We supply drives to lock makers. A customer is launching a battery-powered fingerprint door lock and needs a flat right-angle gear motor to turn its bolt spindle.

1. Volume: 200,000 a year, assembled on our own line.
2. Space: 110 x 50 x 15 mm, including play and insulated solder joints but not the free lead. The spindle runs through the 15 mm depth.
3. Mass: 120 g at most.
4. Mounting: three posts in the lock housing, each needing a 5 mm hole. Two stand 28.8 mm apart; the third is 54.5 mm from one of them, square to the pair. The spindle lies midway between the pair, 18.3 mm toward the third post. The posts' seating face is 3.4 mm below the output face.
5. Output: a slot for the lock's double-D spindle, 8 mm over the arcs and 4 mm over the flats, flush with the case.
6. Supply: 6 V from four AA cells, rated 2.4 W. The lock's board has a keyed two-way header of 2.5 mm pitch, 100 mm away. The board reverses polarity and ends each stroke on the stall current, so it needs no signal back.
7. Work: one spindle turn within 1.5 s against 0.12 N m at 6 V, and 0.35 N m momentarily with the cells down to 4.4 V.
8. Abuse: 2.5 N m at the spindle, when the bolt hits its end stop at full speed or a key is forced.
9. No power: a thumb turn must move the spindle both ways with no more than 0.5 N m, for the life of the lock.
10. Surroundings: dry, on the indoor side of the door. Grease must stay off the lock's board.

We have stamping, moulding, turning, wire forming, gear cutting, die casting, heading, extrusion, milling, powder pressing, welding, heat treatment, grinding and plating in house or nearby. Established suppliers provide motors, bearings, springs, fasteners, electronics, rubber parts and cable sets.

# The design

**What the bolt asks of the motor**

Three loads set the design. The spindle runs against 0.12 N m, must reach 0.35 N m on tired cells, and sees 2.5 N m at an end stop. The last is seven times the working peak, so it sizes the teeth and pins.

The motor is a brushed one, wound for 6 V, 7,700 rpm unloaded, 2.3 mN m rated at 0.4 A and 9.5 mN m at stall. I take 52 per cent for the train: 0.65 in a worm and 0.8 in two spur meshes. At 4.4 V the motor stalls at 9.5 x 4.4/6 = 7.0 mN m, so 0.35 N m needs a ratio of at least 0.35/(0.0070 x 0.52) = 96. Above about 164, a turn against 0.12 N m takes longer than 1.5 s. I aim between them.

**Fifteen millimetres deep**

The motor must lie flat. A round can of the full 15 mm has a section of 177 mm². A flat-sided can of 16.8 x 12.8 mm has 192 mm² and is thinner, so I choose that, 30 mm long.

Set across the case, the motor would take 57 mm from its shaft's tip to the ends of the sleeves on its solder joints, against 50 allowed. The motor therefore lies lengthwise and projects from one end, 16.2 mm to the side of the spindle's axis.

**A worm that a thumb can turn**

A single-start worm would give 26:1 in one mesh. On a 4.3 mm pitch diameter its lead angle is 6.7 degrees, with a tangent of 0.117. Friction of 0.12 on 20 degree flanks needs 0.128, so it would lock against the thumb turn. Three starts give 20.4 degrees and a tangent of 0.37, which a thumb can turn while the grease lasts. But a friction of 0.2 throughout locks a worm below a tangent of about 0.38, 0.21 for its flanks and the rest for its bushes. The worm therefore has four starts: 27.7 degrees, a tangent of 0.53, and 6.5:1. Its wheel has 26 teeth, because at this angle 27 would touch the end wall.

A crown wheel is easier still to drive backwards. In the same diameter, a ten-tooth pinion gives only 2.9:1. Even at 95 per cent efficiency, the hub would then stall at about 0.25 N m on tired cells.

Two spur stages follow: 26/4 x 41/11 x 48/11 = 105.7. The stall torque is 0.0095 x 105.7 x 0.52 = 0.52 N m at 6 V and 0.38 at 4.4 V. With 12 teeth on the first pinion instead of 11, tired cells would give 0.35, with nothing to spare.

**A nose between the posts**

The output gear is 29.4 mm across. A straight case end, kept 1.3 mm clear of the ears' round ends at the two posts, has its inner face 11.4 mm from the spindle's axis. That leaves room for 36 teeth at most, and, with the other stages unchanged, the tired-cell torque drops to 0.29 N m. A 4.3 mm nose between the posts makes room for 48.

The gears overlap on two levels. The second wheel runs at 2.7 to 5.0 mm above the underside, the output gear at 5.5 to 9.1.

**Teeth for the end stop**

At 2.5 N m the output teeth carry 2.5/0.0144 = 174 N, the middle mesh 56 N and the worm wheel 21 N.

- The output gear and the second wheel are sintered steel, hardened. Their tooth roots see an estimated 270 and 190 MPa. Acetal yields at about 65, so it is out here.
- The first pinion is sintered steel, left soft, at an estimated 130 MPa.
- The worm wheel is acetal against a brass worm, because the flanks slide at about 2 m/s. Its roots see an estimated 47 MPa. This is the thinnest margin in the train.

The stepped gears turn on hardened 2 mm pins held at both ends. The worse pin sees about 480 MPa in bending with both mesh loads added, which hardened bearing steel carries.

The hub runs in two oil-filled bronze bushes. They take about 85 and 100 N at the stop, or 1.8 and 2.9 MPa. Their end faces take the thrust, with 0.3 mm of end play.

**A case that holds the centres**

Base and cover are zinc die castings with 1.2 mm walls. Glass-filled nylon would be lighter, but it is about a tenth as stiff at the same wall, and the meshes depend on centre distances between two halves. At this volume zinc casts thin walls, ribs, bosses and ears in one shot, and asks for draft: 1.5 degrees on the sides, 3 on bosses.

Only the fits are machined: bush seats, pin holes, dowels, sockets and threads. Two dowels 45 mm apart, with 0.03 mm of play, set the cover to the base. They enter 5 mm before the cover seats, ahead of the hub (3.6 mm) and the pins (1.8 mm), so nothing is lined up blind.

If the far pair of posts takes the 2.5 N m alone, each sees 2.5/0.0288 = 87 N. Across an ear's hole, about 7 mm² of zinc then carries 12 MPa.

**Fixing the motor**

Screwed straight to the end wall, the motor would need a driver along its shaft, with the case's own walls in the way. Instead it is screwed on the bench to a small zinc seat, whose wedge-shaped tongues are pressed down into grooves in the base. Crush ribs take up the play. A third small bush carries the shaft's tip beyond the worm. It has 0.1 mm of play there, so that three bushes in line don't bind.

**Bought parts and lead**

Motor, tip bush, shims, screws, sleeves and plug are bought. The motor is built to order; the 050 frame is the nearest stock size. Two 1.4 mm wires run from sleeved solder tags to a keyed plug rated 3 A, against 1.4 A at stall. The lock's board is the only stop circuit.

**Assembly and service**

1. Press the lower bush and both pins into the base, and drop on the second wheel.
2. Fit seat, screws, worm and tip bush to the motor, and press this group down in one stroke.
3. Press the first wheel on its pinion and roll the pair down its pin into the worm.
4. Add output gear, shims and a gram of grease.
5. Lower the cover with its bush, and drive four M2 screws.
6. Solder the lead and shrink the sleeves.

The cover comes off with four screws, but in the field the unit is exchanged whole.

**Check against the brief**

- Volume: to be tested on the line; the processes suit it.
- Space: met, against 110 x 50 x 15 mm. About 97 mm over the sleeves, 43.5 wide, and 13.3 deep with the hub lifted by its end play.
- Mass: to be weighed. Castings 55, sintered gears 28, motor 22 and the rest 8 make about 113 g against 120, partly on estimated masses. If samples run over, the output gear must be thinned between hub and teeth.
- Posts, seating face and slot: met, as given: posts 28.8 and 54.5 mm apart, spindle 18.3 mm in, face 3.4 mm down, slot 8 x 4 mm. The hub is flush at rest, but can lift 0.3 mm; the customer must say whether the lock allows that.
- Supply: rating met, 6 V x 0.4 A = 2.4 W; lead and plug still to be settled. Each wire is over 105 mm long, which reaches the header only on a nearly direct run, so I need the lead's route before fixing its length. The plug has the 2.5 mm pitch; its keys are still to be compared with the board's header.
- Speed: met by calculation. At 0.12 N m the hub turns at 56 rpm, 1.1 s a turn, and it stays within 1.5 s down to a train efficiency of 0.27.
- Tired cells: 0.38 N m by calculation; to be tested because it rests on the assumed efficiency, and at 0.48 only 0.35 would be left. Board and lead together may drop no more than 0.38 V, which the board's data must confirm. A door that binds and needs more will stop the bolt early.
- End stop, 2.5 N m: to be tested. The acetal teeth decide it. Every stroke ends on the stop, so their 47 MPa must also be worked out against fatigue, where acetal bears well under its yield. If it doesn't hold, the worm wheel needs wider teeth or a stronger plastic.
- Thumb turn: to be tested. With a three-start worm and 130.9:1 I estimate 0.25 N m when greased, but 0.55 with dry teeth, and that train locks if teeth and bushes all reach a friction of 0.2, which could shut someone in. The ratio of 105.7 alone lowers the two figures to 0.25 x 105.7/130.9 = 0.20 and 0.55 x 105.7/130.9 = 0.44 N m, and the steeper worm lowers them further. A friction of 0.2 throughout leaves 0.53 - 0.38 = 0.15 of the worm's tangent, against 0.30 when greased, and takes the spur gears from 0.8 to about 0.67: 0.20 x 0.30/0.15 x 0.8/0.67 = 0.48 N m. That is close to the limit, so before release the torque must be measured at the hub, both ways, with teeth and bushes run dry.
- Grease: to be tested. Two curved walls stand close to the output gear's teeth and the cover closes the case, but there is no seal.

design.py (build123d, millimetres) builds the pieces and their assembly, and ends with product, the parts list, where each made piece names the folder of its shop programs. Its other words: bodies: what moves as one, the first standing still; joins: how the copies of a body hold; joints: a tree, each at 0 in the pose drawn; couples: gears, screws, belts and cables; cables: drawn only; order: each copy with the way it comes from, and how far; show: about six seconds of the product at work; stands: false if it is held, hung or bolted down; mounted: what a wall, door or bench holds; part_of: the larger machine; yearly: how many are made in a year; spec: the ratings, loads, sizes and flows of such a product; lead: screwed in along its way; drives: what moves each axis. Part 1 of 2:

FILE: design.py
"""Flat right-angle gear motor for a smart door lock: a worm and two stepped gears drive a slotted hub."""
from functools import cache
from math import acos, asin, atan, atan2, cos, degrees, dist, pi, radians, sin, tan

from build123d import *


# Case. The origin is the corner beside the single ear; the outline holds at the seam.
CASE_L, CASE_W, CASE_H = 44, 37.6, 13
SEAM = 9.6
WING_L, WING_W = 17.2, 41.9  # the widened part in line with the motor
NOSE_L = 4.3  # between the two far ears, round the output gear
CORNER_R, EDGE_R, LOWER_EDGE_R = 0.8, 0.6, 0.5
SWELL = 0.1  # of the straight wall, beside the second gear
DRAFT = 1.5
WALL, ROOT_R, FOOT_R = 1.2, 0.4, 0.3
CORE_DRAFT, SLOT_DRAFT = 3, 1  # on bosses and cored holes; on guides
STOCK, FACE_STOCK = 0.25, 0.2  # on the walls and floors of cast holes that are machined
CEILING = CASE_H - WALL
RIB_W, RIB_H = 1.2, 0.7  # on the floor
GREASE_GAP, GREASE_WALL, GREASE_TOP = 0.15, 1.1, 8.3  # curved walls close round the teeth, at their feet
GREASE_ARCS = [(84, 135), (250, 292)]

EAR_R, EAR_T, EAR_HOLE, CAST_CHAMFER = 4.4, 2, 5, 0.4
EAR_REACH, FAR_EAR_REACH = 4.8, 5.7
EARS = [(-EAR_REACH, EAR_R), (CASE_L + FAR_EAR_REACH, EAR_R), (CASE_L + FAR_EAR_REACH, CASE_W - EAR_R)]

SCREW_D, SCREW_PITCH, SCREW_L, SCREW_HEAD, SCREW_HEAD_H = 2, 0.4, 6, 4, 1.6  # ISO 7045 M2
SCREW_INSET, SCREW_SEAT = 2.5, 11
STEP_SCREW = (17.4, 35)
SCREWS = [(SCREW_INSET, SCREW_INSET), (CASE_L - SCREW_INSET, SCREW_INSET), (CASE_L - SCREW_INSET, CASE_W - SCREW_INSET), STEP_SCREW]
RELIEF_R, RECESS_D = 2.2, 4.3  # round the three corner screws' heads, and the fourth
SCREW_HOLE, COLUMN_R, PAD_R = 2.4, 2.1, 3.2
TAP_DRILL, TAP_DEPTH, DRILL_DEPTH = 1.6, 5.3, 6
DRILL_POINT = TAP_DRILL / 2 / tan(radians(59))
COLUMN_CORE_D, COLUMN_CORE_H = 2, 2.2  # cored from below

# Two tapered dowels on the cover, beside opposite screws, enter the base before hub and gear pins enter the cover
DOWEL_D, DOWEL_PLAY, DOWEL_L, DOWEL_TIP, DOWEL_OFFSET = 2.5, 0.03, 5, 1.7, 4.1
DOWEL_STOCK, SOCKET_DEPTH = 0.2, 5.2  # on the cast dowel's root, which is milled true; of the reamed socket
DOWELS = [(SCREW_INSET, SCREW_INSET + DOWEL_OFFSET), (CASE_L - SCREW_INSET - DOWEL_OFFSET, CASE_W - SCREW_INSET)]

# Output hub
OUTPUT = (31.4, CASE_W / 2)
HUB_D, HUB_GAP, HUB_CHAMFER = 15, 0.1, 0.2
SLOT_D, SLOT_FLATS, SLOT_CHAMFER = 8, 4, 0.15  # double-D for the lock's spindle
SLOT_ANGLE = -18
JOURNAL_D, JOURNAL_HOLE, HUB_FOOT = 11, 11.4, 0.2  # the hub's lower end
BUSH_WALL, BUSH_LIP, LOWER_BUSH_L, UPPER_BUSH_L = 1.5, 0.9, 4.6, 2.7
PUNCH_LAND = 0.1
COLLAR_TOP, COLLAR_SILL, COLLAR_GAP = 4.8, 2, 8.4  # round the lower bush, open toward the second wheel
PRESS, JOURNAL_PLAY = 0.05, 0.08  # on the diameter; pressing a bush in takes 0.03 off the play
LEAD_IN = 0.2  # chamfers of fits

# Motor, built to order (the 050 frame is the nearest stock size): its own z is the shaft, the front face lies at z = 0
MOTOR_D, MOTOR_FLATS, MOTOR_L = 16.8, 12.8, 30
MOTOR_X, MOTOR_Y, MOTOR_Z = -0.1, 35, MOTOR_FLATS / 2
CAN_WALL, CAN_EDGE_R = 0.6, 0.9
REAR_BOSS_D, REAR_BOSS_H = 5.6, 1.7
PEG_D, PEG_X, PEG_Y = 2.6, 4.9, 3
STAKE_Y, STAKE_W, STAKE_DEPTH, BAND_L, BAND_STEP = 3.8, 3, 0.25, 1.8, 0.08
DIMPLE_D, DIMPLE_DEPTH, DIMPLE_ZS = 2, 0.1, (-7.5, -26)
TERMINAL_X, TERMINAL_Y, TERMINAL_W, TERMINAL_T, TERMINAL_L = 4.6, 0, 1.3, 0.3, 2.6
TAG_WAYS = {-1: (0.42, 0.2, -1), 1: (0.35, 0.1, -1)}  # both solder tags are bent a little toward the lead
FRONT_BOSS_D, FRONT_BOSS_H, SHAFT_D, SHAFT_L = 5, 1.2, 2, 15.1
MOUNT_D, MOUNT_PITCH, MOUNT_L, MOUNT_HEAD, MOUNT_HEAD_H = 1.6, 0.35, 5, 3.2, 1.3  # ISO 7045 M1.6
MOUNT_CIRCLE, MOUNT_ANGLE, MOUNT_HOLE, MOUNT_DEPTH = 8.6, 52, 1.8, 2
SMALL_BUSH_D, SMALL_BUSH_L, RUNNING, SHAFT_FLOAT, KNURL, PEG_PLAY = 4, 2, 0.04, 0.15, 0.02, 0.05
MAGNET_BORE, MAGNET_W, MAGNET_Z, MAGNET_L = 11.4, 10.4, -4.5, 17
ROTOR_D, ROTOR_Z, ROTOR_L, POLE_W, POLE_SHOE, POLE_GAP, ROTOR_CORE = 10.8, -6.5, 13, 2.2, 0.8, 1.4, 3.8
COIL_T, COIL_FROM, COIL_TO, COIL_END, COIL_GAP = 2.8, 2, 4.5, 2.2, 0.2
COMMUTATOR_D, COMMUTATOR_Z, COMMUTATOR_L, SUPPRESSOR_D, SUPPRESSOR_T = 3.4, -22.6, 5.6, 7, 0.8
CARRIER_L, CARRIER_FLOOR, BRUSH_W, BRUSH_T, BRUSH_LIFT = 4, 1, 1.4, 0.15, 0.3
SPACER_D, SPACER_T, SHAFT_HOLE, GROMMET_RIM = 3, 0.6, 2.4, 0.4

# Motor seat: a pad in the end wall's window, with a wedge-shaped tongue on each side that is pressed down into the base's grooves
SEAT_W, SEAT_T, SEAT_MID, SEAT_HOLE = 8.8, 3, 1.9, 3
SEAT_TONGUE, TONGUE_T, TONGUE_TOP, WEDGE, WEDGE_LEAD_IN = 1, 1, 9.4, 1, 0.3  # at the foot; degrees a side
CRUSH, CRUSH_R, CRUSH_L, CRUSH_ZS = 0.04, 0.4, 1, (2.8, 7.6)  # ribs stand so far into what they bear on
RIDGE_W, RIDGE_LAND, RIDGE_PITCH = 0.8, 0.2, 6  # crush ridges under the cover
SEAT_PLAY, PILOT_PLAY, LID_PLAY = 0.06, 0.05, 0.15  # a side between the ribs; round the motor's boss; to the cover
GUIDE_T, LOW_GUIDE_TOP = 1.2, 4.9
SCAR_W, SCAR_DEPTH = 4, 0.2  # the floor clears the seat's gate scar

# Gear train, 26/4 x 41/11 x 48/11 = 105.7 : 1. Only the wheel on the worm is plastic.
PRESSURE_ANGLE, SHIFT, PINION_ADDENDUM = 20, 0.5, 0.9  # pinions are shifted out and their tips blunted, their wheels shifted in
BACKLASH, TOOTH_LEAD_IN = 0.05, 0.3  # taken off each tooth; on the pinions' ends that slide into mesh
WORM_MODULE, WORM_STARTS, WORM_PITCH_D, FIRST_WHEEL_TEETH = 0.5, 4, 4.3, 26
MIDDLE_MODULE, FIRST_PINION_TEETH, SECOND_WHEEL_TEETH = 0.5, 11, 41
LAST_MODULE, SECOND_PINION_TEETH, OUTPUT_TEETH = 0.6, 11, 48
FIRST_X, WORM_X, WORM_L, BUSH_X = 9.4, 5.2, 6.8, 13.2
PIN_D, PIN_L, PIN_Z, PIN_CHAMFER, PIN_COLLAR_D, PIN_COLLAR_T = 2, 11.4, 0.1, 0.15, 3.6, 0.5
PIN_PRESS, PIN_PLAY, QUENCH_PLAY = 0.02, 0.03, 0.07  # on the pin's foot; off its shank; more in the hardened gear's bore
REAM_STOCK, REAM_RUN = 0.4, 0.55  # a hole is drilled so much smaller, and deeper, than it is reamed
SHIM_D, SHIM_T, SHIM_PLAY = 4.5, 0.2, 0.1
PIN_BOSS_D, PIN_BOSS_TOP, END_PLAY = 4.6, 2.2, 0.2
GEAR_L, FIRST_PINION_L, FIRST_WHEEL_Z = 6.6, 5, 5.4
FIRST_WHEEL_W, SECOND_WHEEL_W, OUTPUT_W = 3, 2.3, 3.6
WHEEL_HUB_D, WHEEL_HOLE, SPLINE_PRESS, SPLINE_CROWN, SPLINE_LEAD_IN = 9, 2.3, 0.05, 0.1, 0.4
CRADLE_W, CRADLE_TOP, CRADLE_GRIP, CRADLE_RELIEF, POST_W = 6.4, 7.2, 0.06, 0.8, 2.4  # round the tip bush
SILL_T, SILL_TOP, TIP_RELIEF = 0.8, 5.1, 0.06  # the sill keeps that bush off the worm; the shaft's tip is eased so that three bushes don't bind

LEAD_ANGLE = degrees(asin(WORM_STARTS * WORM_MODULE / WORM_PITCH_D))
WORM_PITCH = pi * WORM_MODULE / cos(radians(LEAD_ANGLE))
WORM_LEAD = WORM_STARTS * WORM_PITCH
WORM_D, WORM_ROOT_D = WORM_PITCH_D + 2 * WORM_MODULE, WORM_PITCH_D - 2.5 * WORM_MODULE
WORM_FLANK = degrees(atan(tan(radians(PRESSURE_ANGLE)) / cos(radians(LEAD_ANGLE))))  # in a section along the axis
WORM_GROOVE = WORM_PITCH / 2 + BACKLASH - 2.5 * WORM_MODULE * tan(radians(WORM_FLANK))  # width at the root
FIRST_WHEEL_D = FIRST_WHEEL_TEETH * WORM_PITCH / pi
FIRST_WHEEL_LEAD = pi * FIRST_WHEEL_D / tan(radians(LEAD_ANGLE))
MIDDLE_CENTRES = MIDDLE_MODULE * (FIRST_PINION_TEETH + SECOND_WHEEL_TEETH) / 2
LAST_CENTRES = LAST_MODULE * (SECOND_PINION_TEETH + OUTPUT_TEETH) / 2
RATIO = FIRST_WHEEL_TEETH / WORM_STARTS * SECOND_WHEEL_TEETH / FIRST_PINION_TEETH * OUTPUT_TEETH / SECOND_PINION_TEETH
GEAR_Z = PIN_BOSS_TOP + PIN_COLLAR_T
GEAR_TOP = GEAR_Z + GEAR_L
COVER_BOSS_Z = GEAR_TOP + SHIM_T + END_PLAY
PIN_END = PIN_Z + PIN_L + END_PLAY
SPLINE_L = GEAR_Z + FIRST_PINION_L - FIRST_WHEEL_Z
OUTPUT_Z = BUSH_LIP + LOWER_BUSH_L
UPPER_BUSH_Z = CASE_H - BUSH_LIP - UPPER_BUSH_L
OUTPUT_R = LAST_MODULE * (OUTPUT_TEETH / 2 + 1 - SHIFT)
SEAT_TOP = CEILING - LID_PLAY

# Lead
WIRE_D, SLEEVE_D, SLEEVE_ROOT_D, SLEEVE_GAP = 1.4, 1.9, 2, 0.3
RED_END, RED_WAY = (-41.1, 34.7, 8.4), (-1, 0.35, 0.1)  # where each wire leaves its sleeve
BLACK_END, BLACK_WAY = (-42.1, 40.3, 5.6), (-1, -0.35, -0.25)
PLUG_PITCH, PLUG_W, PLUG_FLANGE_W, PLUG_FLANGE_L, PLUG_L, PLUG_T = 2.5, 5.7, 7.3, 0.8, 6, 3.2  # for a shrouded two-way header of 2.5 pitch (JST EH is the nearest stock size)
PLUG_AT, PLUG_ANGLE = (-17.2, 62.1), 8
KEY_W, KEY_H, KEY_PITCH = 0.8, 0.6, 4.4  # two ribs underneath run in the shroud's slots, so that it goes in one way only
BARB_X, BARB_W, BARB_H, BARB_BACK, BARB_RAMP = 2.4, 1.6, 0.3, 0.3, 1.2  # between them, it catches in the shroud's wall
CONTACT_W, CONTACT_H, CONTACT_X, CONTACT_L = 1.8, 1.9, 0.8, 4.6
WINDOW_X, WINDOW_L, WINDOW_W = 3.9, 1.4, 1.2

# Ratings
VOLTS, MOTOR_RPM, MOTOR_RATED, MOTOR_STALL = 6, 7700, 0.0023, 0.0095  # N m
EFFICIENCY = 0.52  # at a friction of 0.12: 0.65 in the worm with its bushes, 0.8 in the spur gears with theirs
STOP_TORQUE = 2.5  # N m at the hub, when the rotor runs into the bolt's end stop at full speed or a key is forced

UP = (Align.CENTER, Align.CENTER, Align.MIN)
DOWN = (Align.CENTER, Align.CENTER, Align.MAX)


def polar(radius, angle, centre=(0, 0)):
    return centre[0] + radius * cos(radians(angle)), centre[1] + radius * sin(radians(angle))


def heading(start, end):
    return degrees(atan2(end[1] - start[1], end[0] - start[0]))


def meshed(mate_at, mate_turn, mate_teeth, at, teeth):
    """The turn at which a gear's gaps take the teeth of its mate."""
    line = heading(mate_at, at)
    return line + 180 + (180 + (line - mate_turn) * mate_teeth) / teeth


FIRST = (FIRST_X, MOTOR_Y - (WORM_PITCH_D + FIRST_WHEEL_D) / 2)
SPAN = dist(FIRST, OUTPUT)
SECOND = polar(MIDDLE_CENTRES, heading(FIRST, OUTPUT) - degrees(acos((MIDDLE_CENTRES**2 + SPAN**2 - LAST_CENTRES**2) / (2 * MIDDLE_CENTRES * SPAN))), FIRST)
PINS = [FIRST, SECOND]
SECOND_TURN = meshed(OUTPUT, SLOT_ANGLE, OUTPUT_TEETH, SECOND, SECOND_PINION_TEETH)
FIRST_TURN = meshed(SECOND, SECOND_TURN, SECOND_WHEEL_TEETH, FIRST, FIRST_PINION_TEETH)
TOOTH_TURN = FIRST_TURN + 360 * (MOTOR_Z - FIRST_WHEEL_Z) / FIRST_WHEEL_LEAD - 90
WORM_TURN = 180 - 360 * (FIRST_X - WORM_X - radians(TOOTH_TURN) * FIRST_WHEEL_D / 2) / WORM_LEAD
MOUNTS = [polar(MOUNT_CIRCLE / 2, MOUNT_ANGLE + half) for half in (0, 180)]
LOWER_SEAT_D, UPPER_SEAT_D = JOURNAL_D + 2 * BUSH_WALL, HUB_D + 2 * BUSH_WALL


# ---------------------------------------------------------------- shared features

def rounded(corners):
    """A sketch through corners (x, y, radius)."""
    with BuildSketch() as outline:
        Polygon(*[corner[:2] for corner in corners], align=None)
        for x, y, radius in corners:
            if radius:
                fillet(outline.vertices().sort_by_distance((x, y, 0))[0], radius)
    return outline.sketch


def oblong(x0, x1, y0, y1, radius=0):
    return rounded([(x0, y0, radius), (x1, y0, radius), (x1, y1, radius), (x0, y1, radius)])


def drafted(sketch, start, end, angle=DRAFT, edge=0):
    """The sketch at height start, narrowing by the draft up or down to height end, where its edge may be rounded."""
    with BuildPart() as prism:
        extrude(sketch, amount=abs(end - start), dir=(0, 0, 1))
        draft(prism.faces().sort_by(Axis.Z)[1:-1], Plane.XY, angle)
        if edge:
            fillet(prism.faces().sort_by(Axis.Z)[-1].edges(), edge)
        if end < start:
            mirror(about=Plane.XY, mode=Mode.REPLACE)
    return Pos(0, 0, start) * prism.part


def standing(sketch, floor, tip, angle=CORE_DRAFT):
    """A rib or boss on a floor or ceiling, with a fillet round its foot."""
    sunk = 0.02
    with BuildPart() as feature:
        Box(3 * CASE_L, 3 * CASE_L, WALL, align=DOWN)
        add(drafted(sketch, 0, abs(tip - floor) + sunk, angle))
        fillet(feature.faces().filter_by(Axis.Z).sort_by(Axis.Z)[1].inner_wires()[0].edges(), FOOT_R)
        split(bisect_by=Plane.XY.offset(sunk / 2))
    upright = Pos(0, 0, -sunk) * feature.part
    return Pos(0, 0, floor) * (upright if tip > floor else upright.mirror(Plane.XY))


def boss(at, d, floor, tip):
    """d across at its tip."""
    with BuildSketch() as foot:
        Circle(d / 2 + abs(tip - floor) * tan(radians(CORE_DRAFT)))
    return Pos(*at) * standing(foot.sketch, floor, tip)


def turned(profile, at=(0, 0)):
    """A solid of revolution about an upright axis, from points (radius, z)."""
    with BuildPart() as solid:
        with BuildSketch(Plane.XZ):
            Polygon(*profile, align=None)
        revolve(axis=Axis.Z)
    return Pos(*at) * solid.part


def stud(at, d, root, tip):
    """A core pin, d across at its tip."""
    return turned([(0, root), (d / 2 + abs(tip - root) * tan(radians(CORE_DRAFT)), root), (d / 2, tip), (0, tip)], at)


def core_pin(at, d, mouth, floor):
    """A cored hole, d across at its mouth."""
    return stud(at, d - 2 * abs(mouth - floor) * tan(radians(CORE_DRAFT)), mouth, floor)


def chamfered_hole(at, d, top, bottom):
    """A cast hole, d across at its narrow lower end."""
    r = d / 2 + (top - CAST_CHAMFER - bottom) * tan(radians(CORE_DRAFT))
    return turned([(0, bottom), (d / 2, bottom), (r, top - CAST_CHAMFER), (r + CAST_CHAMFER, top), (0, top)], at)


def bore(at, d, mouth, floor):
    """A machined, flat-bottomed hole with a lead-in."""
    inward = LEAD_IN if floor > mouth else -LEAD_IN
    return turned([(0, mouth), (d / 2 + LEAD_IN, mouth), (d / 2, mouth + inward), (d / 2, floor), (0, floor)], at)


def drilled(at, d, start, end, point=0):
    return turned([(0, start), (d / 2, start), (d / 2, end), (0, end - point)], at)


@cache
def gear_outline(module, teeth, shift=0.0, helix=0.0, backlash=BACKLASH, addendum=1.0, dedendum=1.25, crown=0.0):
    """Involute teeth with rounded roots; one tooth points along +x. A crown rounds the tips outward."""
    pitch_r = module * teeth / 2 / cos(radians(helix))
    angle = atan2(tan(radians(PRESSURE_ANGLE)), cos(radians(helix)))
    base_r, tip_r, root_r = pitch_r * cos(angle), pitch_r + module * (addendum + shift), pitch_r - module * (dedendum - shift)
    thickness = (module * (pi / 2 + 2 * shift * tan(radians(PRESSURE_ANGLE))) - backlash) / cos(radians(helix))

    def half_tooth(radius):
        roll = acos(min(1, base_r / radius))
        return degrees(thickness / 2 / pitch_r + tan(angle) - angle - tan(roll) + roll)

    foot_r = root_r + 0.25 * module
    radii = [foot_r + (tip_r - foot_r) * share for share in (0, 0.125, 0.25, 0.5, 0.75, 1)]
    step = 360 / teeth
    with BuildSketch() as outline:
        with BuildLine():
            for k in range(teeth):
                rising = [polar(r, k * step - half_tooth(r)) for r in radii]
                falling = [polar(r, k * step + half_tooth(r)) for r in reversed(radii)]
                Spline(rising)
                ThreePointArc(rising[-1], polar(tip_r + crown, k * step), falling[0])
                Spline(falling)
                ThreePointArc(falling[-1], polar(root_r, (k + 0.5) * step), polar(foot_r, (k + 1) * step - half_tooth(foot_r)))
        make_face()
    return outline.sketch


def double_d(d, flats, corner=0):
    with BuildSketch() as outline:
        Circle(d / 2)
        Rectangle(d + 1, flats, mode=Mode.INTERSECT)
        if corner:
            fillet(outline.vertices().filter_by(lambda v: abs(v.Y) > flats / 4), corner)
    return outline.sketch


# ---------------------------------------------------------------- case

def case_outline(relief=0):
    """The outline at the seam; with a relief, the three screw corners are cut back by so much."""
    r, nose, near, far = CORNER_R, CASE_L + NOSE_L, 2 * EAR_R, CASE_W - 2 * EAR_R
    x, y = CASE_L - relief, CASE_W - relief
    corners = [[(0, 0, r)], [(CASE_L, 0, r)], [(CASE_L, CASE_W, r)]]
    if relief:
        corners = [[(0, relief, r), (relief, relief, RELIEF_R), (relief, 0, r)],
                   [(x, 0, r), (x, relief, RELIEF_R), (CASE_L, relief, r)],
                   [(CASE_L, y, r), (x, y, RELIEF_R), (x, CASE_W, r)]]
    return rounded([*corners[0], *corners[1], (CASE_L, near, r), (nose, near, r), (nose, far, r), (CASE_L, far, r), *corners[2],
                    (WING_L, CASE_W, r), (WING_L, WING_W, r), (0, WING_W, r)])


def room_outline(pad):
    """The inside at the seam, with metal of radius pad left round each screw and dowel."""
    r, p, c = CORNER_R, pad - 0.1, SCREW_INSET + pad
    end, nose, near, far = CASE_L - WALL, CASE_L + NOSE_L - WALL, 2 * EAR_R + WALL, CASE_W - 2 * EAR_R - WALL
    x, y = STEP_SCREW
    near_dowel, far_dowel = DOWELS[0][1] + pad, DOWELS[1][0] - pad
    return rounded([(c, WALL, r), (CASE_L - c, WALL, r), (CASE_L - c, c, p), (end, c, r), (end, near, r + WALL), (nose, near, r),
                    (nose, far, r), (end, far, r + WALL), (end, CASE_W - c, r), (far_dowel, CASE_W - c, p), (far_dowel, CASE_W - WALL, r),
                    (x + pad, CASE_W - WALL, r), (x + pad, y - pad, p), (x - pad, y - pad, p), (x - pad, WING_W - WALL, r),
                    (WALL, WING_W - WALL, r), (WALL, near_dowel, r), (c, near_dowel, p)])


def ear_outlines():
    nose, fill = CASE_L + NOSE_L, 2 * EAR_R + WALL
    roots = [oblong(-EAR_REACH, WALL, 0, 2 * EAR_R),
             rounded([(CASE_L - WALL, 0, 0), (EARS[1][0], 0, 0), (EARS[1][0], 2 * EAR_R, 0), (nose, 2 * EAR_R, CORNER_R / 2), (nose, fill, 0), (CASE_L - WALL, fill, 0)])]
    outlines = []
    for root, centre in zip(roots, EARS):
        with BuildSketch() as ear:
            add(root)
            with Locations(centre):
                Circle(EAR_R)
        outlines.append(ear.sketch)
    with BuildSketch() as far_ear:
        add(outlines[1])
        mirror(about=Plane.XZ.offset(-CASE_W / 2), mode=Mode.REPLACE)
    return [*outlines, far_ear.sketch]


def tongue_size(z, gain=0.0):
    """Half the width over both tongues and half their thickness, at height z."""
    gain += (z - WALL) * tan(radians(WEDGE))
    return SEAT_W / 2 + SEAT_TONGUE + gain, TONGUE_T / 2 + gain


def wedge(*levels):
    """Both tongues or their grooves, in the motor's coordinates, through levels (height in the case, gain a side)."""
    with BuildPart() as tongues:
        for z, gain in levels:
            with BuildSketch(Plane.XZ.offset(MOTOR_Z - z)):
                with Locations((0, SEAT_MID)):
                    Rectangle(*(2 * half for half in tongue_size(z, gain)))
        loft(ruled=True)
    return tongues.part


def seat_window(floor, play):
    """The gap in the end wall that the seat's pad fills, open at the seam, where it has a lead-in."""
    half, up = SEAT_W / 2 + play, 1 if floor < SEAM else -1
    mouth = half + abs(SEAM - floor) * tan(radians(SLOT_DRAFT))
    side = [(half, floor), (mouth, SEAM - up * WEDGE_LEAD_IN), (mouth + WEDGE_LEAD_IN, SEAM)]
    with BuildPart() as window:
        with BuildSketch(Plane.YZ.offset(SEAT_T)):
            Polygon(*[(MOTOR_Y + y, z) for y, z in side], *[(MOTOR_Y - y, z) for y, z in reversed(side)], align=None)
        extrude(amount=SEAT_T + WALL, both=True)
    return window.part


def seat_guide(side, top):
    """The block behind the end wall in which one of the seat's tongues is wedged."""
    inner = SEAT_W / 2 - SEAT_TONGUE
    outer = SEAT_W / 2 + SEAT_TONGUE + GUIDE_T + WEDGE_LEAD_IN if side < 0 else WING_W - MOTOR_Y - WALL / 2
    y0, y1 = sorted((MOTOR_Y + side * inner, MOTOR_Y + side * outer))
    return drafted(oblong(WALL / 2, MOTOR_X + SEAT_MID + TONGUE_T / 2 + GUIDE_T + 2 * WEDGE_LEAD_IN, y0, y1, ROOT_R), WALL, top, SLOT_DRAFT)


def ridge(y, x0, x1, face):
    """A crush ridge under the cover, which the screws draw into the face below it."""
    foot = face + LID_PLAY
    with BuildPart() as crest:
        with BuildSketch(Plane.XY.offset(foot)):
            add(oblong(x0, x1, y - RIDGE_W / 2, y + RIDGE_W / 2))
        with BuildSketch(Plane.XY.offset(face - CRUSH)):
            add(oblong(x0 + RIDGE_LAND, x1 - RIDGE_LAND, y - RIDGE_LAND / 2, y + RIDGE_LAND / 2))
        loft()
    return crest.part


def bush_slot():
    """The tip bush is pressed down between two cheeks, onto a V."""
    r, lean = SMALL_BUSH_D / 2, tan(radians(CORE_DRAFT))
    half, keel = r - CRADLE_GRIP / 2, r / sin(radians(45))
    knee, lip = (keel - half) / (1 - lean), CRADLE_TOP - MOTOR_Z - WEDGE_LEAD_IN
    side = [(ROOT_R, ROOT_R - keel), (half - knee * lean, -knee), (half + lip * lean, lip), (half + WEDGE_LEAD_IN, lip + WEDGE_LEAD_IN), (half + WEDGE_LEAD_IN, CASE_H - MOTOR_Z)]
    with BuildPart() as slot:
        with BuildSketch(Plane.YZ.offset(BUSH_X - LID_PLAY)):
            with Locations((MOTOR_Y, MOTOR_Z)):
                Polygon(*side, *[(-y, z) for y, z in reversed(side)], align=None)
        extrude(amount=SMALL_BUSH_L + 2 * LID_PLAY)
    return slot.part


def cradle():
    """Cheeks and sill for the tip bush; the near cheek's corner is cut away for the first wheel."""
    near, far, front, back = MOTOR_Y - CRADLE_W / 2, MOTOR_Y + CRADLE_W / 2, BUSH_X + ROOT_R, STEP_SCREW[0] - WALL
    with BuildPart() as block:
        add(drafted(oblong(BUSH_X - LID_PLAY - SILL_T, back, near - LEAD_IN, far + LEAD_IN, ROOT_R), WALL, SILL_TOP, SLOT_DRAFT))
        cheeks = rounded([(front + CRADLE_RELIEF, near, ROOT_R), (back, near, 0), (back, far, 0), (front, far, ROOT_R), (front, near + CRADLE_RELIEF, ROOT_R)])
        add(drafted(cheeks, SILL_TOP, CRADLE_TOP, SLOT_DRAFT))
    return block.part


def rib(start, end):
    return Pos(*start) * Rot(Z=heading(start, end)) * standing(oblong(0, dist(start, end), -RIB_W / 2, RIB_W / 2, ROOT_R), WALL, WALL + RIB_H, 2 * CORE_DRAFT)


def grease_wall(start, end):
    """Round the output gear, between two angles."""
    with BuildSketch() as arc:
        with BuildLine(mode=Mode.PRIVATE):
            path = CenterArc(OUTPUT, OUTPUT_R + GREASE_GAP + GREASE_WALL / 2, start, end - start)
        SlotArc(path, GREASE_WALL)
    return standing(arc.sketch, WALL, GREASE_TOP, DRAFT)


@cache
def base_skin():
    """The base's outside, as the die's cavity forms it."""
    with BuildPart() as skin:
        add(drafted(case_outline(), SEAM, 0, edge=LOWER_EDGE_R))
        with BuildSketch(mode=Mode.PRIVATE) as swell:
            with Locations(SECOND):
                Circle(SECOND[1] + SWELL)
        add(drafted(swell.sketch, SEAM, ROOT_R / 2, SLOT_DRAFT / 2, edge=ROOT_R))
        for ear in ear_outlines():
            add(drafted(ear, SEAM, SEAM - EAR_T))
        add([core_pin(at, COLUMN_CORE_D, 0, COLUMN_CORE_H) for at in SCREWS + DOWELS], mode=Mode.SUBTRACT)
    return skin.part


@cache
def base_casting():
    with BuildPart() as base:
        add(base_skin())
        add(drafted(room_outline(COLUMN_R), SEAM, WALL, edge=ROOT_R), mode=Mode.SUBTRACT)
        # ribs from boss to boss and out to the walls
        buried = 3 * WALL / 4
        add([rib(FIRST, SECOND), rib(SECOND, OUTPUT), rib(FIRST, OUTPUT), rib(SECOND, (SECOND[0], buried)), rib(SECOND, (buried, SECOND[1])),
             rib((OUTPUT[0], buried), (OUTPUT[0], CASE_W - buried)), rib(OUTPUT, (CASE_L + NOSE_L - buried, OUTPUT[1]))])
        add([grease_wall(*angles) for angles in GREASE_ARCS])
        add([boss(at, PIN_BOSS_D, WALL, PIN_BOSS_TOP) for at in PINS])
        add([core_pin(at, PIN_D - 2 * STOCK, PIN_BOSS_TOP, WALL) for at in PINS], mode=Mode.SUBTRACT)
        # collar for the lower bush, cut down where the second wheel passes
        add(boss(OUTPUT, LOWER_SEAT_D + 2 * WALL, WALL, COLLAR_TOP))
        gap = drafted(oblong(0, LOWER_SEAT_D / 2 + 2 * WALL, -COLLAR_GAP / 2, COLLAR_GAP / 2), COLLAR_TOP, COLLAR_SILL, CORE_DRAFT)
        add(Pos(*OUTPUT) * Rot(Z=heading(OUTPUT, SECOND)) * gap, mode=Mode.SUBTRACT)
        add(core_pin(OUTPUT, LOWER_SEAT_D - 2 * STOCK, COLLAR_TOP, BUSH_LIP + FACE_STOCK), mode=Mode.SUBTRACT)
        add(stud(OUTPUT, JOURNAL_HOLE, WALL, 0), mode=Mode.SUBTRACT)
        # guides for the motor seat; the near one stays under the first wheel
        add([seat_guide(-1, LOW_GUIDE_TOP), seat_guide(1, SEAM)])
        add(seat_window(WALL, SEAT_PLAY), mode=Mode.SUBTRACT)
        add(AT_MOTOR * wedge((WALL, SEAT_PLAY), (SEAM - WEDGE_LEAD_IN, SEAT_PLAY), (SEAM, SEAT_PLAY + WEDGE_LEAD_IN)), mode=Mode.SUBTRACT)
        scar = oblong(MOTOR_X + SEAT_MID - TONGUE_T, MOTOR_X + SEAT_T, MOTOR_Y - SCAR_W / 2, MOTOR_Y + SCAR_W / 2, ROOT_R)
        add(drafted(scar, WALL, WALL - SCAR_DEPTH, 30), mode=Mode.SUBTRACT)
        add(cradle())
        add(bush_slot(), mode=Mode.SUBTRACT)
        add([core_pin(at, DOWEL_D - 2 * STOCK, SEAM, SEAM - SOCKET_DEPTH) for at in DOWELS], mode=Mode.SUBTRACT)
        add([core_pin(screw, TAP_DRILL - STOCK / 2, SEAM, SEAM - DRILL_DEPTH / 2) for screw in SCREWS], mode=Mode.SUBTRACT)
        add([chamfered_hole(ear, EAR_HOLE, SEAM, SEAM - EAR_T) for ear in EARS], mode=Mode.SUBTRACT)
    return base.part


def make_base():
    with BuildPart() as base:
        add(base_casting())
        add(bore(OUTPUT, LOWER_SEAT_D, COLLAR_TOP, BUSH_LIP), mode=Mode.SUBTRACT)
        add([bore(at, PIN_D, PIN_BOSS_TOP, 0) for at in PINS], mode=Mode.SUBTRACT)
        for at in DOWELS:
            add([bore(at, DOWEL_D, SEAM, SEAM - SOCKET_DEPTH), drilled(at, DOWEL_D - REAM_STOCK, SEAM - SOCKET_DEPTH, SEAM - SOCKET_DEPTH - REAM_RUN)], mode=Mode.SUBTRACT)
        for screw in SCREWS:
            add([bore(screw, SCREW_D, SEAM, SEAM - TAP_DEPTH), drilled(screw, TAP_DRILL, SEAM - TAP_DEPTH, SEAM - DRILL_DEPTH, DRILL_POINT)], mode=Mode.SUBTRACT)
    return base.part


@cache
def cover_skin():
    """The cover's outside, as the die's cavity forms it."""
    with BuildPart() as skin:
        add(drafted(case_outline(), SEAM, SCREW_SEAT, edge=ROOT_R))
        add(drafted(case_outline(SCREW_INSET + RELIEF_R), SEAM, CASE_H, edge=EDGE_R))
        add(stud(STEP_SCREW, RECESS_D, CASE_H, SCREW_SEAT), mode=Mode.SUBTRACT)
        add(chamfered_hole(OUTPUT, HUB_D + 2 * HUB_GAP, CASE_H, CASE_H - BUSH_LIP - FACE_STOCK), mode=Mode.SUBTRACT)
    return skin.part


@cache
def cover_casting():
    with BuildPart() as cover:
        add(cover_skin())
        add(drafted(room_outline(PAD_R), SEAM, CEILING, edge=ROOT_R), mode=Mode.SUBTRACT)
        for at in PINS:
            add(boss(at, PIN_BOSS_D, CEILING, COVER_BOSS_Z))
            add(core_pin(at, PIN_D - 2 * STOCK, COVER_BOSS_Z, CEILING), mode=Mode.SUBTRACT)
        add(boss(OUTPUT, UPPER_SEAT_D + 2 * WALL, CEILING, SEAM))
        add(core_pin(OUTPUT, UPPER_SEAT_D - 2 * STOCK, SEAM, CASE_H - BUSH_LIP - FACE_STOCK), mode=Mode.SUBTRACT)
        add([turned([(0, SEAM), (DOWEL_D / 2 + DOWEL_STOCK, SEAM), (DOWEL_TIP / 2, SEAM - DOWEL_L), (0, SEAM - DOWEL_L)], at) for at in DOWELS])
        # window and ridges over the motor seat
        add(seat_window(CEILING, LID_PLAY), mode=Mode.SUBTRACT)
        add([ridge(MOTOR_Y + side * RIDGE_PITCH / 2, WALL, MOTOR_X + 2 * SEAT_MID - WALL, SEAT_TOP) for side in (-1, 1)])
        # post that clamps the tip bush in its cradle
        bush_top = MOTOR_Z + SMALL_BUSH_D / 2
        add(drafted(oblong(BUSH_X, BUSH_X + SMALL_BUSH_L, MOTOR_Y - POST_W / 2, MOTOR_Y + POST_W / 2, ROOT_R), CEILING, bush_top + LID_PLAY))
        add(ridge(MOTOR_Y, BUSH_X + LEAD_IN, BUSH_X + SMALL_BUSH_L - LEAD_IN, bush_top))
        add([stud(screw, SCREW_HOLE, SEAM, SCREW_SEAT) for screw in SCREWS], mode=Mode.SUBTRACT)
    return cover.part


def make_cover():
    with BuildPart() as cover:
        add(cover_casting())
        add(bore(OUTPUT, UPPER_SEAT_D, SEAM, CASE_H - BUSH_LIP), mode=Mode.SUBTRACT)
        for at in PINS:
            add([bore(at, PIN_D, COVER_BOSS_Z, PIN_END), drilled(at, PIN_D - REAM_STOCK, PIN_END, PIN_END + REAM_RUN)], mode=Mode.SUBTRACT)
        with BuildSketch(Plane.XY.offset(SEAM)):  # the dowels' roots are milled true to the bush seat
            with Locations(*DOWELS):
                Circle(DOWEL_D)
                Circle((DOWEL_D - DOWEL_PLAY) / 2, mode=Mode.SUBTRACT)
        extrude(amount=-DOWEL_L, mode=Mode.SUBTRACT)
    return cover.part


def crush_rib():
    """Lies along y and has a round nose at each end."""
    with BuildPart() as bead:
        with BuildSketch():
            SlotCenterToCenter(CRUSH_L, 2 * CRUSH_R, rotation=90)
            split(bisect_by=Plane.YZ)
        revolve(axis=Axis.Y)
    return bead.part


def make_motor_seat():
    """In the motor's coordinates: its face lies on the can's. Walls and holes are drafted both ways from the tongues' middle."""
    sunk, across = CRUSH_R - SEAT_PLAY - CRUSH, (SEAT_W + SEAT_TONGUE) / 2 + SEAT_PLAY
    with BuildPart() as seat:
        for face in (0, SEAT_T):
            add(drafted(oblong(-SEAT_W / 2, SEAT_W / 2, WALL - MOTOR_Z, SEAT_TOP - MOTOR_Z, ROOT_R), SEAT_MID, face))
        add(wedge((WALL, -LEAD_IN), (WALL + 2 * WEDGE_LEAD_IN, 0), (TONGUE_TOP, 0)))
        for z in CRUSH_ZS:  # ribs on each tongue's edge, front and back, low and high
            edge, face = tongue_size(z, -sunk)
            with Locations(*[(side * x, z - MOTOR_Z, SEAT_MID + off) for side in (-1, 1) for x, off in ((edge, 0), (across, -face), (across, face))]):
                add(crush_rib())
        add(stud((0, 0), FRONT_BOSS_D + PILOT_PLAY, 0, FRONT_BOSS_H + LEAD_IN), mode=Mode.SUBTRACT)
        for at, hole in [((0, 0), SEAT_HOLE), *[(at, MOUNT_HOLE) for at in MOUNTS]]:
            add([stud(at, hole, face, SEAT_MID) for face in (0, SEAT_T)], mode=Mode.SUBTRACT)
    return seat.part


# ---------------------------------------------------------------- gear train

def make_worm():
    """Right-handed, four starts, with a lead angle of 27.7 degrees."""
    root, tip = WORM_ROOT_D / 2, WORM_D / 2 + WORM_MODULE / 4
    mouth = WORM_GROOVE + 2 * (tip - root) * tan(radians(WORM_FLANK))
    with BuildPart() as groove:
        with BuildSketch(Plane.XZ):
            Polygon((root, -WORM_GROOVE / 2), (tip, -mouth / 2), (tip, mouth / 2), (root, WORM_GROOVE / 2), align=None)
        with BuildLine():
            Helix(WORM_LEAD, WORM_LEAD, WORM_PITCH_D / 2)
        sweep(is_frenet=True)
    with BuildPart() as worm:
        Cylinder(WORM_D / 2, WORM_L, align=UP, rotation=(0, 0, 45))
        chamfer(worm.edges().filter_by(GeomType.CIRCLE), WORM_MODULE)
        for k in range(-WORM_STARTS, int(WORM_L / WORM_PITCH) + 2):
            add(Pos(0, 0, k * WORM_PITCH) * groove.part, mode=Mode.SUBTRACT)
        add(bore((0, 0), SHAFT_D, 0, WORM_L), mode=Mode.SUBTRACT)
    return worm.part


FIRST_PINION = gear_outline(MIDDLE_MODULE, FIRST_PINION_TEETH, SHIFT, addendum=PINION_ADDENDUM)
SECOND_PINION = gear_outline(LAST_MODULE, SECOND_PINION_TEETH, SHIFT, addendum=PINION_ADDENDUM)
SECOND_WHEEL = gear_outline(MIDDLE_MODULE, SECOND_WHEEL_TEETH, -SHIFT)
OUTPUT_WHEEL = gear_outline(LAST_MODULE, OUTPUT_TEETH, -SHIFT)


def pinion_radii(module, teeth):
    """At the root and at the tip."""
    return [module * (teeth / 2 + SHIFT + height) for height in (-1.25, PINION_ADDENDUM)]


def tooth_chamfer(module, teeth, end, inward):
    """The ring that is taken off a pinion's end; it leaves a flat for the punch."""
    root, tip = pinion_radii(module, teeth)
    floor = end + inward * TOOTH_LEAD_IN
    return turned([(root + TOOTH_LEAD_IN, end), (tip - LEAD_IN, floor), (tip + LEAD_IN, floor), (tip + LEAD_IN, end)])


def first_pinion(hole):
    with BuildPart() as gear:
        extrude(FIRST_PINION, amount=FIRST_PINION_L)
        add(tooth_chamfer(MIDDLE_MODULE, FIRST_PINION_TEETH, 0, 1), mode=Mode.SUBTRACT)
        add(turned([(0, 0), (PIN_D / 2 + LEAD_IN, 0), (PIN_D / 2, LEAD_IN), (0, LEAD_IN)]), mode=Mode.SUBTRACT)
        Cylinder(hole / 2, FIRST_PINION_L, align=UP, mode=Mode.SUBTRACT)
    return gear.part


def make_first_pinion():
    return first_pinion(PIN_D)


def first_wheel_hub():
    top = GEAR_TOP - FIRST_WHEEL_Z
    return turned([(0, FIRST_WHEEL_W), (WHEEL_HUB_D / 2, FIRST_WHEEL_W), (SHIM_D / 2, top), (0, top)])


def first_wheel_socket():
    """A blind spline, tight on the pinion's flanks and roots and rounded clear of its tips, and the pin's hole through its floor."""
    root, tip = pinion_radii(MIDDLE_MODULE, FIRST_PINION_TEETH)
    with BuildPart() as socket:
        extrude(gear_outline(MIDDLE_MODULE, FIRST_PINION_TEETH, SHIFT, backlash=BACKLASH + SPLINE_PRESS, addendum=PINION_ADDENDUM,
                             dedendum=1.25 + SPLINE_PRESS / 2 / MIDDLE_MODULE, crown=SPLINE_CROWN), amount=SPLINE_L)
        add(turned([(0, 0), (tip + 2 * SPLINE_CROWN, 0), (root - SPLINE_CROWN, SPLINE_LEAD_IN), (0, SPLINE_LEAD_IN)]))
        add(stud((0, 0), WHEEL_HOLE, SPLINE_L, GEAR_TOP - FIRST_WHEEL_Z))
    return socket.part


def first_wheel_blank():
    with BuildPart() as blank:
        Cylinder(FIRST_WHEEL_D / 2 + WORM_MODULE, FIRST_WHEEL_W, align=UP)
        add(first_wheel_hub())
    return blank.part


def make_first_wheel():
    """Helical, right-handed. It is pressed on the pinion down to the spline's floor, and the cover's boss keeps it there."""
    teeth = gear_outline(WORM_MODULE, FIRST_WHEEL_TEETH, helix=LEAD_ANGLE).face()
    with BuildPart() as wheel:
        add(Solid.extrude_linear_with_rotation(teeth, (0, 0, 0), (0, 0, FIRST_WHEEL_W), 360 * FIRST_WHEEL_W / FIRST_WHEEL_LEAD))
        add(first_wheel_hub())
        add(first_wheel_socket(), mode=Mode.SUBTRACT)
    return wheel.part


def make_second_wheel():
    """Wheel and pinion in one."""
    with BuildPart() as gear:
        extrude(SECOND_WHEEL, amount=SECOND_WHEEL_W)
        extrude(SECOND_PINION, amount=GEAR_L)
        add(tooth_chamfer(LAST_MODULE, SECOND_PINION_TEETH, GEAR_L, -1), mode=Mode.SUBTRACT)
        add(bore((0, 0), PIN_D + QUENCH_PLAY, 0, GEAR_L), mode=Mode.SUBTRACT)
    return gear.part


def output_gear(stock=0.0):
    """Gear, hub and journal in one, at their heights in the case."""
    hub, journal, gear_top = (HUB_D - JOURNAL_PLAY) / 2, (JOURNAL_D - JOURNAL_PLAY) / 2, OUTPUT_Z + OUTPUT_W
    land, c, mouth = PUNCH_LAND, HUB_CHAMFER, 2 * (PUNCH_LAND + SLOT_CHAMFER)
    with BuildPart() as gear:
        add(turned([(0, HUB_FOOT), (journal - land - c, HUB_FOOT), (journal - land, HUB_FOOT + c), (journal + stock, HUB_FOOT + c), (journal + stock, gear_top),
                    (hub + stock, gear_top), (hub + stock, CASE_H - c), (hub - land, CASE_H - c), (hub - land - c, CASE_H), (0, CASE_H)]))
        add(drafted(double_d(SLOT_D + mouth, SLOT_FLATS + mouth, LEAD_IN + mouth / 2), CASE_H, CASE_H - SLOT_CHAMFER, 45), mode=Mode.SUBTRACT)
        extrude(Pos(0, 0, OUTPUT_Z) * OUTPUT_WHEEL, amount=OUTPUT_W)
        extrude(double_d(SLOT_D, SLOT_FLATS, LEAD_IN), amount=CASE_H, mode=Mode.SUBTRACT)
    return gear.part


def make_output_gear():
    return output_gear()


def bush(inside, outside, length, land=PUNCH_LAND):
    """Each chamfer ends in a narrow flat, which spares the punch a feather edge."""
    a, b, c = inside / 2, outside / 2, LEAD_IN
    end = [(a, c), (a + land, c), (a + land + c, 0), (b - land - c, 0), (b - land, c), (b, c)]
    with BuildPart() as ring:
        add(turned(end + [(r, length - z) for r, z in reversed(end)]))
    return ring.part


def make_lower_bush():
    return bush(JOURNAL_D, LOWER_SEAT_D + PRESS, LOWER_BUSH_L)


def make_upper_bush():
    return bush(HUB_D, UPPER_SEAT_D + PRESS, UPPER_BUSH_L)


def make_small_bush():
    return bush(SHAFT_D + RUNNING, SMALL_BUSH_D, SMALL_BUSH_L)


def pin_profile(stock=0.0):
    """The collar stops on the base's boss, sets the pin upright, and carries the gear."""
    foot, shank, collar, c = (PIN_D + PIN_PRESS) / 2 + stock, (PIN_D - PIN_PLAY) / 2 + stock, PIN_COLLAR_D / 2, PIN_CHAMFER + stock
    seat, face = PIN_BOSS_TOP - PIN_Z, GEAR_Z - PIN_Z
    return [(0, 0), (foot - c, 0), (foot, c), (foot, seat), (collar, seat), (collar, face), (shank, face), (shank, PIN_L - c), (shank - c, PIN_L), (0, PIN_L)]


def make_gear_pin():
    with BuildPart() as pin:
        add(turned(pin_profile()))
    return pin.part


def make_shim():
    with BuildPart() as ring:
        Cylinder(SHIM_D / 2, SHIM_T, align=UP)
        Cylinder((PIN_D + SHIM_PLAY) / 2, SHIM_T, align=UP, mode=Mode.SUBTRACT)
    return ring.part


def pan_screw(d, length, head, head_h):
    """ISO 7045, with its cross recess."""
    with BuildPart() as screw:
        with BuildSketch(Plane.XZ):
            with BuildLine():
                Polyline((0.3 * head, head_h), (0, head_h), (0, -length), (0.38 * d, -length), (d / 2, 0.12 * d - length), (d / 2, 0), (head / 2, 0), (head / 2, 0.45 * head_h))
                TangentArc((head / 2, 0.45 * head_h), (0.3 * head, head_h), tangent=(0, 1))
            make_face()
        revolve(axis=Axis.Z)
        for plane in (Plane.XZ, Plane.YZ):
            with BuildSketch(plane):
                Polygon((-0.1 * head, 0.25 * head_h), (0.1 * head, 0.25 * head_h), (0.36 * head, 1.2 * head_h), (-0.36 * head, 1.2 * head_h), align=None)
            extrude(amount=0.08 * head, both=True, mode=Mode.SUBTRACT)
        add(turned([(0, 0.25 * head_h), (0.06 * head, 0.25 * head_h), (0.23 * head, head_h), (0, head_h)]), mode=Mode.SUBTRACT)
    return screw.part


def make_cover_screw():
    return pan_screw(SCREW_D, SCREW_L, SCREW_HEAD, SCREW_HEAD_H)


def make_motor_screw():
    return pan_screw(MOUNT_D, MOUNT_L, MOUNT_HEAD, MOUNT_HEAD_H)


# ---------------------------------------------------------------- motor, bought as one unit

REAR = CAN_WALL - MOTOR_L  # the end plate's inner face
FRONT_BUSH_Z = FRONT_BOSS_H - CAN_WALL / 2 - SMALL_BUSH_L
REAR_BUSH_Z = -MOTOR_L - REAR_BOSS_H + CAN_WALL / 2
BRUSH_Z = REAR + CARRIER_FLOOR + BRUSH_LIFT
PEGS = [(side * PEG_X, PEG_Y) for side in (-1, 1)]
TERMINALS = [(side * TERMINAL_X, TERMINAL_Y) for side in (-1, 1)]


def can_outline(inset=0.0):
    return double_d(MOTOR_D - 2 * inset, MOTOR_FLATS - 2 * inset, 2 * CAN_WALL - min(inset, CAN_WALL))


def make_motor_can():
    with BuildPart() as can:
        extrude(can_outline(), amount=-MOTOR_L)
        fillet(can.faces().sort_by(Axis.Z)[-1].edges(), CAN_EDGE_R)
        extrude(Pos(0, 0, -CAN_WALL) * can_outline(CAN_WALL), amount=-MOTOR_L, mode=Mode.SUBTRACT)
        Cylinder(FRONT_BOSS_D / 2, FRONT_BOSS_H, align=UP)
        with Locations((0, 0, FRONT_BUSH_Z)):
            Cylinder(SMALL_BUSH_D / 2, SMALL_BUSH_L, align=UP, mode=Mode.SUBTRACT)
        Cylinder(SHAFT_HOLE / 2, FRONT_BOSS_H, align=UP, mode=Mode.SUBTRACT)
        with Locations(*MOUNTS):  # drawn collars, tapped
            Cylinder(MOUNT_D / 2 + CAN_WALL, MOUNT_DEPTH, align=DOWN)
            Cylinder(MOUNT_D / 2, MOUNT_DEPTH, align=DOWN, mode=Mode.SUBTRACT)
        with BuildSketch(Plane.XY.offset(-MOTOR_L)):  # the band that is sized round the end plate, and the dents that stake it
            Circle(MOTOR_D)
            Circle(MOTOR_D / 2 - STAKE_DEPTH, mode=Mode.SUBTRACT)
            with Locations((0, STAKE_Y)):
                Rectangle(2 * MOTOR_D, STAKE_W, mode=Mode.INTERSECT)
            add(can_outline(-BAND_STEP) - can_outline(BAND_STEP))
        extrude(amount=BAND_L, mode=Mode.SUBTRACT)
        for side in (-1, 1):  # marks of the punches that locate magnets and brush carrier
            with BuildSketch(Plane.YZ.offset(side * (MOTOR_D / 2 - DIMPLE_DEPTH))):
                with Locations(*[(0, z) for z in DIMPLE_ZS]):
                    Circle(DIMPLE_D / 2)
            extrude(amount=side * CAN_WALL, mode=Mode.SUBTRACT)
    return can.part

def make_end_plate():
    with BuildPart() as plate:
        extrude(Pos(0, 0, -MOTOR_L) * can_outline(CAN_WALL), amount=CAN_WALL)
        with Locations((0, 0, -MOTOR_L)):
            Cylinder(REAR_BOSS_D / 2, REAR_BOSS_H, align=DOWN)
        fillet(plate.edges().filter_by(GeomType.CIRCLE).filter_by(lambda e: abs(e.radius - REAR_BOSS_D / 2) < 0.01), ROOT_R)
        with Locations((0, 0, REAR_BUSH_Z)):
            Cylinder(SMALL_BUSH_D / 2, SMALL_BUSH_L, align=UP, mode=Mode.SUBTRACT)
        with BuildSketch(Plane.XY.offset(REAR)):
            Circle(SHAFT_HOLE / 2)
            with Locations(*PEGS):
                Circle(PEG_D / 2)
            with Locations(*TERMINALS):
                Rectangle(TERMINAL_W + 2 * GROMMET_RIM, TERMINAL_T + 2 * GROMMET_RIM)
        extrude(amount=-CAN_WALL - REAR_BOSS_H, mode=Mode.SUBTRACT)
    return plate.part


def make_brush_carrier():
    with BuildPart() as carrier:
        extrude(Pos(0, 0, REAR) * can_outline(CAN_WALL), amount=CARRIER_L)
        extrude(Pos(0, 0, REAR + CARRIER_FLOOR) * can_outline(CAN_WALL + WALL), amount=CARRIER_L, mode=Mode.SUBTRACT)
        with BuildSketch(Plane.XY.offset(REAR)):
            with Locations(*PEGS):
                Circle(PEG_D / 2 - PEG_PLAY)
            with Locations(*TERMINALS):
                Rectangle(TERMINAL_W + 2 * GROMMET_RIM, TERMINAL_T + 2 * GROMMET_RIM)
        extrude(amount=-CAN_WALL)
        with BuildSketch(Plane.XY.offset(-MOTOR_L)):
            Circle(SPACER_D / 2 + LEAD_IN)
            with Locations(*TERMINALS):
                Rectangle(TERMINAL_W, TERMINAL_T)
        extrude(amount=CARRIER_L, mode=Mode.SUBTRACT)
    return carrier.part


def tag_plane(side):
    """At the root of a solder tag, looking along it."""
    way = Vector(TAG_WAYS[side]).normalized()
    return Plane((side * TERMINAL_X, TERMINAL_Y, -MOTOR_L), x_dir=way.cross(Vector(0, 1, 0)), z_dir=way)


def brush(side):
    """A solder tag, with the leaf that lies on the commutator."""
    x, y, reach, t = side * TERMINAL_X, TERMINAL_Y, side * COMMUTATOR_D / 2, side * BRUSH_T
    with BuildPart() as leaf:
        with Locations((x, y, -MOTOR_L - TERMINAL_T)):
            Box(TERMINAL_W, TERMINAL_T, BRUSH_Z + BRUSH_W + MOTOR_L + TERMINAL_T, align=UP)
        with Locations(tag_plane(side)):
            Box(TERMINAL_W - TERMINAL_T, TERMINAL_T, TERMINAL_L, align=UP)
        with BuildSketch(Plane.XY.offset(BRUSH_Z)):
            Polygon((x + t, y), (x / 2 + t, reach + t), (-side, reach + t), (-side, reach), (x / 2, reach), (x - t, y), align=None)
        extrude(amount=BRUSH_W)
    return leaf.part


def make_plus_brush():
    return brush(-1)


def make_minus_brush():
    return brush(1)


def make_magnet():
    with BuildPart() as magnet:
        with BuildSketch(Plane.XY.offset(MAGNET_Z)):
            Circle(MOTOR_D / 2 - CAN_WALL)
            Circle(MAGNET_BORE / 2, mode=Mode.SUBTRACT)
            Rectangle(MOTOR_D, MAGNET_W, align=(Align.MIN, Align.CENTER), mode=Mode.INTERSECT)
        extrude(amount=-MAGNET_L)
    return magnet.part


def make_motor_shaft():
    with BuildPart() as shaft:
        shoulder = WORM_X + WORM_L - MOTOR_X
        with Locations((0, 0, shoulder)):
            Cylinder(SHAFT_D / 2, shoulder + MOTOR_L + REAR_BOSS_H + LEAD_IN, align=DOWN)
            Cylinder((SHAFT_D - TIP_RELIEF) / 2, SHAFT_L - shoulder, align=UP)
        rims = shaft.edges().filter_by(GeomType.CIRCLE).sort_by(Axis.Z)
        fillet([rims[0], rims[-1]], ROOT_R)
        with Locations((0, 0, WORM_X - MOTOR_X + LEAD_IN)):  # a straight knurl under the worm, drawn smooth at its crests
            Cylinder((SHAFT_D + KNURL) / 2, WORM_L - 2 * LEAD_IN, align=UP)
        for z, length in ((FRONT_BUSH_Z - SHAFT_FLOAT / 2, -SPACER_T), (REAR_BUSH_Z + SMALL_BUSH_L + SHAFT_FLOAT / 2, SPACER_T)):  # thrust spacers
            with BuildSketch(Plane.XY.offset(z)):
                Circle(SPACER_D / 2)
            extrude(amount=length)
    return shaft.part


def make_rotor_stack():
    with BuildPart() as stack:
        with BuildSketch(Plane.XY.offset(ROTOR_Z)):
            Circle(ROTOR_D / 2)
            Circle(ROTOR_D / 2 - POLE_SHOE, mode=Mode.SUBTRACT)
            with PolarLocations(ROTOR_D / 2, 3, start_angle=60):
                Rectangle(4 * POLE_SHOE, POLE_GAP, mode=Mode.SUBTRACT)
            with PolarLocations(0, 3):
                Rectangle(ROTOR_D / 2 - POLE_SHOE / 2, POLE_W, align=(Align.MIN, Align.CENTER))
            Circle(ROTOR_CORE / 2)
            Circle(SHAFT_D / 2, mode=Mode.SUBTRACT)
        extrude(amount=-ROTOR_L)
    return stack.part


def make_rotor_coil():
    """152 turns of 0.15 enamelled wire round one pole; they fill half of the slot on each side."""
    with BuildPart() as coil:
        with BuildSketch(Plane.YZ):
            with Locations((0, ROTOR_Z - ROTOR_L / 2)):
                RectangleRounded(POLE_W + 2 * COIL_T, ROTOR_L + 2 * COIL_END, COIL_END)
                Rectangle(POLE_W, ROTOR_L, mode=Mode.SUBTRACT)
        extrude(amount=ROTOR_D / 2)
        with BuildSketch():  # its third of the room between core and shoes
            with Locations((COIL_GAP, 0)):
                Polygon((0, 0), polar(ROTOR_D, -60), polar(ROTOR_D, 60), align=None)
            Circle(COIL_TO, mode=Mode.INTERSECT)
            Circle(COIL_FROM, mode=Mode.SUBTRACT)
        extrude(amount=-MOTOR_L, mode=Mode.INTERSECT)
    return coil.part


def make_commutator():
    """Three segments, with the spark suppressor's ring. A slit passes a brush as its pole faces a magnet, so it runs alike both ways."""
    with BuildPart() as commutator:
        with Locations((0, 0, COMMUTATOR_Z)):
            Cylinder(COMMUTATOR_D / 2, COMMUTATOR_L, align=DOWN)
            with PolarLocations(COMMUTATOR_D / 2, 3, start_angle=90):
                Box(2 * LEAD_IN, LEAD_IN, COMMUTATOR_L, align=DOWN, mode=Mode.SUBTRACT)
            Cylinder(SUPPRESSOR_D / 2, SUPPRESSOR_T, align=DOWN)
            Cylinder(SHAFT_D / 2, COMMUTATOR_L, align=DOWN, mode=Mode.SUBTRACT)
    return commutator.part


# ---------------------------------------------------------------- lead

AT_MOTOR = Pos(MOTOR_X, MOTOR_Y, MOTOR_Z) * Location(Plane.YZ)
AT_PLUG = Pos(*PLUG_AT, KEY_H) * Rot(Z=PLUG_ANGLE)
PLUS_TAG, MINUS_TAG = (Plane(AT_MOTOR * Location(tag_plane(side))) for side in (-1, 1))


def along(tag, length):
    return tuple(tag.offset(length).origin)


def in_plug(x, side):
    return list((AT_PLUG * Pos(x, side * PLUG_PITCH / 2, PLUG_T / 2)).position)


def sleeve(tag, end, way):
    """Shrunk over the solder tag and the wire's end."""
    with BuildPart() as tube:
        with BuildLine() as path:
            Spline(along(tag, TERMINAL_L), end, tangents=[tag.z_dir, Vector(way).normalized()])
        with BuildSketch(tag.offset(TERMINAL_L)):
            Circle(SLEEVE_D / 2)
            Circle(WIRE_D / 2, mode=Mode.SUBTRACT)
        sweep(path=path.line)
        with BuildSketch(tag):
            Circle(SLEEVE_ROOT_D / 2)
            Rectangle(TERMINAL_W - TERMINAL_T, TERMINAL_T, mode=Mode.SUBTRACT)
        extrude(amount=TERMINAL_L)
        split(bisect_by=Plane.YZ.offset(MOTOR_X - MOTOR_L - SLEEVE_GAP), keep=Keep.BOTTOM)
    return tube.part


def make_plus_sleeve():
    return sleeve(PLUS_TAG, RED_END, RED_WAY)


def make_minus_sleeve():
    return sleeve(MINUS_TAG, BLACK_END, BLACK_WAY)


def make_plug():
    """The wires enter at x = 0; keys and barb stand out below z = 0."""
    rear = (Align.MIN, Align.CENTER, Align.MIN)
    with BuildPart() as plug:
        Box(PLUG_L, PLUG_W, PLUG_T, align=rear)
        chamfer(plug.faces().sort_by(Axis.X)[-1].edges(), LEAD_IN)
        Box(PLUG_FLANGE_L, PLUG_FLANGE_W, PLUG_T, align=rear)
        for side in (-1, 1):
            with BuildSketch(Plane.XZ.offset(side * KEY_PITCH / 2)):
                Polygon((0, 0), (0, -KEY_H), (PLUG_L - LEAD_IN - KEY_H, -KEY_H), (PLUG_L - LEAD_IN, 0), align=None)
            extrude(amount=KEY_W / 2, both=True)
        with BuildSketch(Plane.XZ):
            Polygon((BARB_X - BARB_BACK, 0), (BARB_X, -BARB_H), (BARB_X + BARB_RAMP, 0), align=None)
        extrude(amount=BARB_W / 2, both=True)
        for side in (-1, 1):
            with Locations((0, side * PLUG_PITCH / 2, (PLUG_T - CONTACT_H) / 2)):
                Box(CONTACT_X + CONTACT_L, CONTACT_W, CONTACT_H, align=rear, mode=Mode.SUBTRACT)
            with Locations((0, side * PLUG_PITCH / 2, (PLUG_T - WINDOW_W) / 2)):
                Box(PLUG_L, WINDOW_W, WINDOW_W, align=rear, mode=Mode.SUBTRACT)  # the header's pins enter here
            with Locations((WINDOW_X, side * PLUG_PITCH / 2, PLUG_T / 2)):
                Box(WINDOW_L, WINDOW_W, PLUG_T, align=UP, mode=Mode.SUBTRACT)  # the contacts latch here
    return plug.part


def make_plug_contact():
    rear = (Align.MIN, Align.CENTER, Align.CENTER)
    with BuildPart() as contact:
        with Locations((CONTACT_X, 0, PLUG_T / 2)):
            Box(CONTACT_L, CONTACT_W, CONTACT_H, align=rear)
            Box(CONTACT_L, WIRE_D, WIRE_D, align=rear, mode=Mode.SUBTRACT)
        with Locations((WINDOW_X, 0, (PLUG_T + CONTACT_H) / 2)):
            Box(WINDOW_L, WINDOW_W / 2, (PLUG_T - CONTACT_H) / 3, align=UP)  # lance
    return contact.part
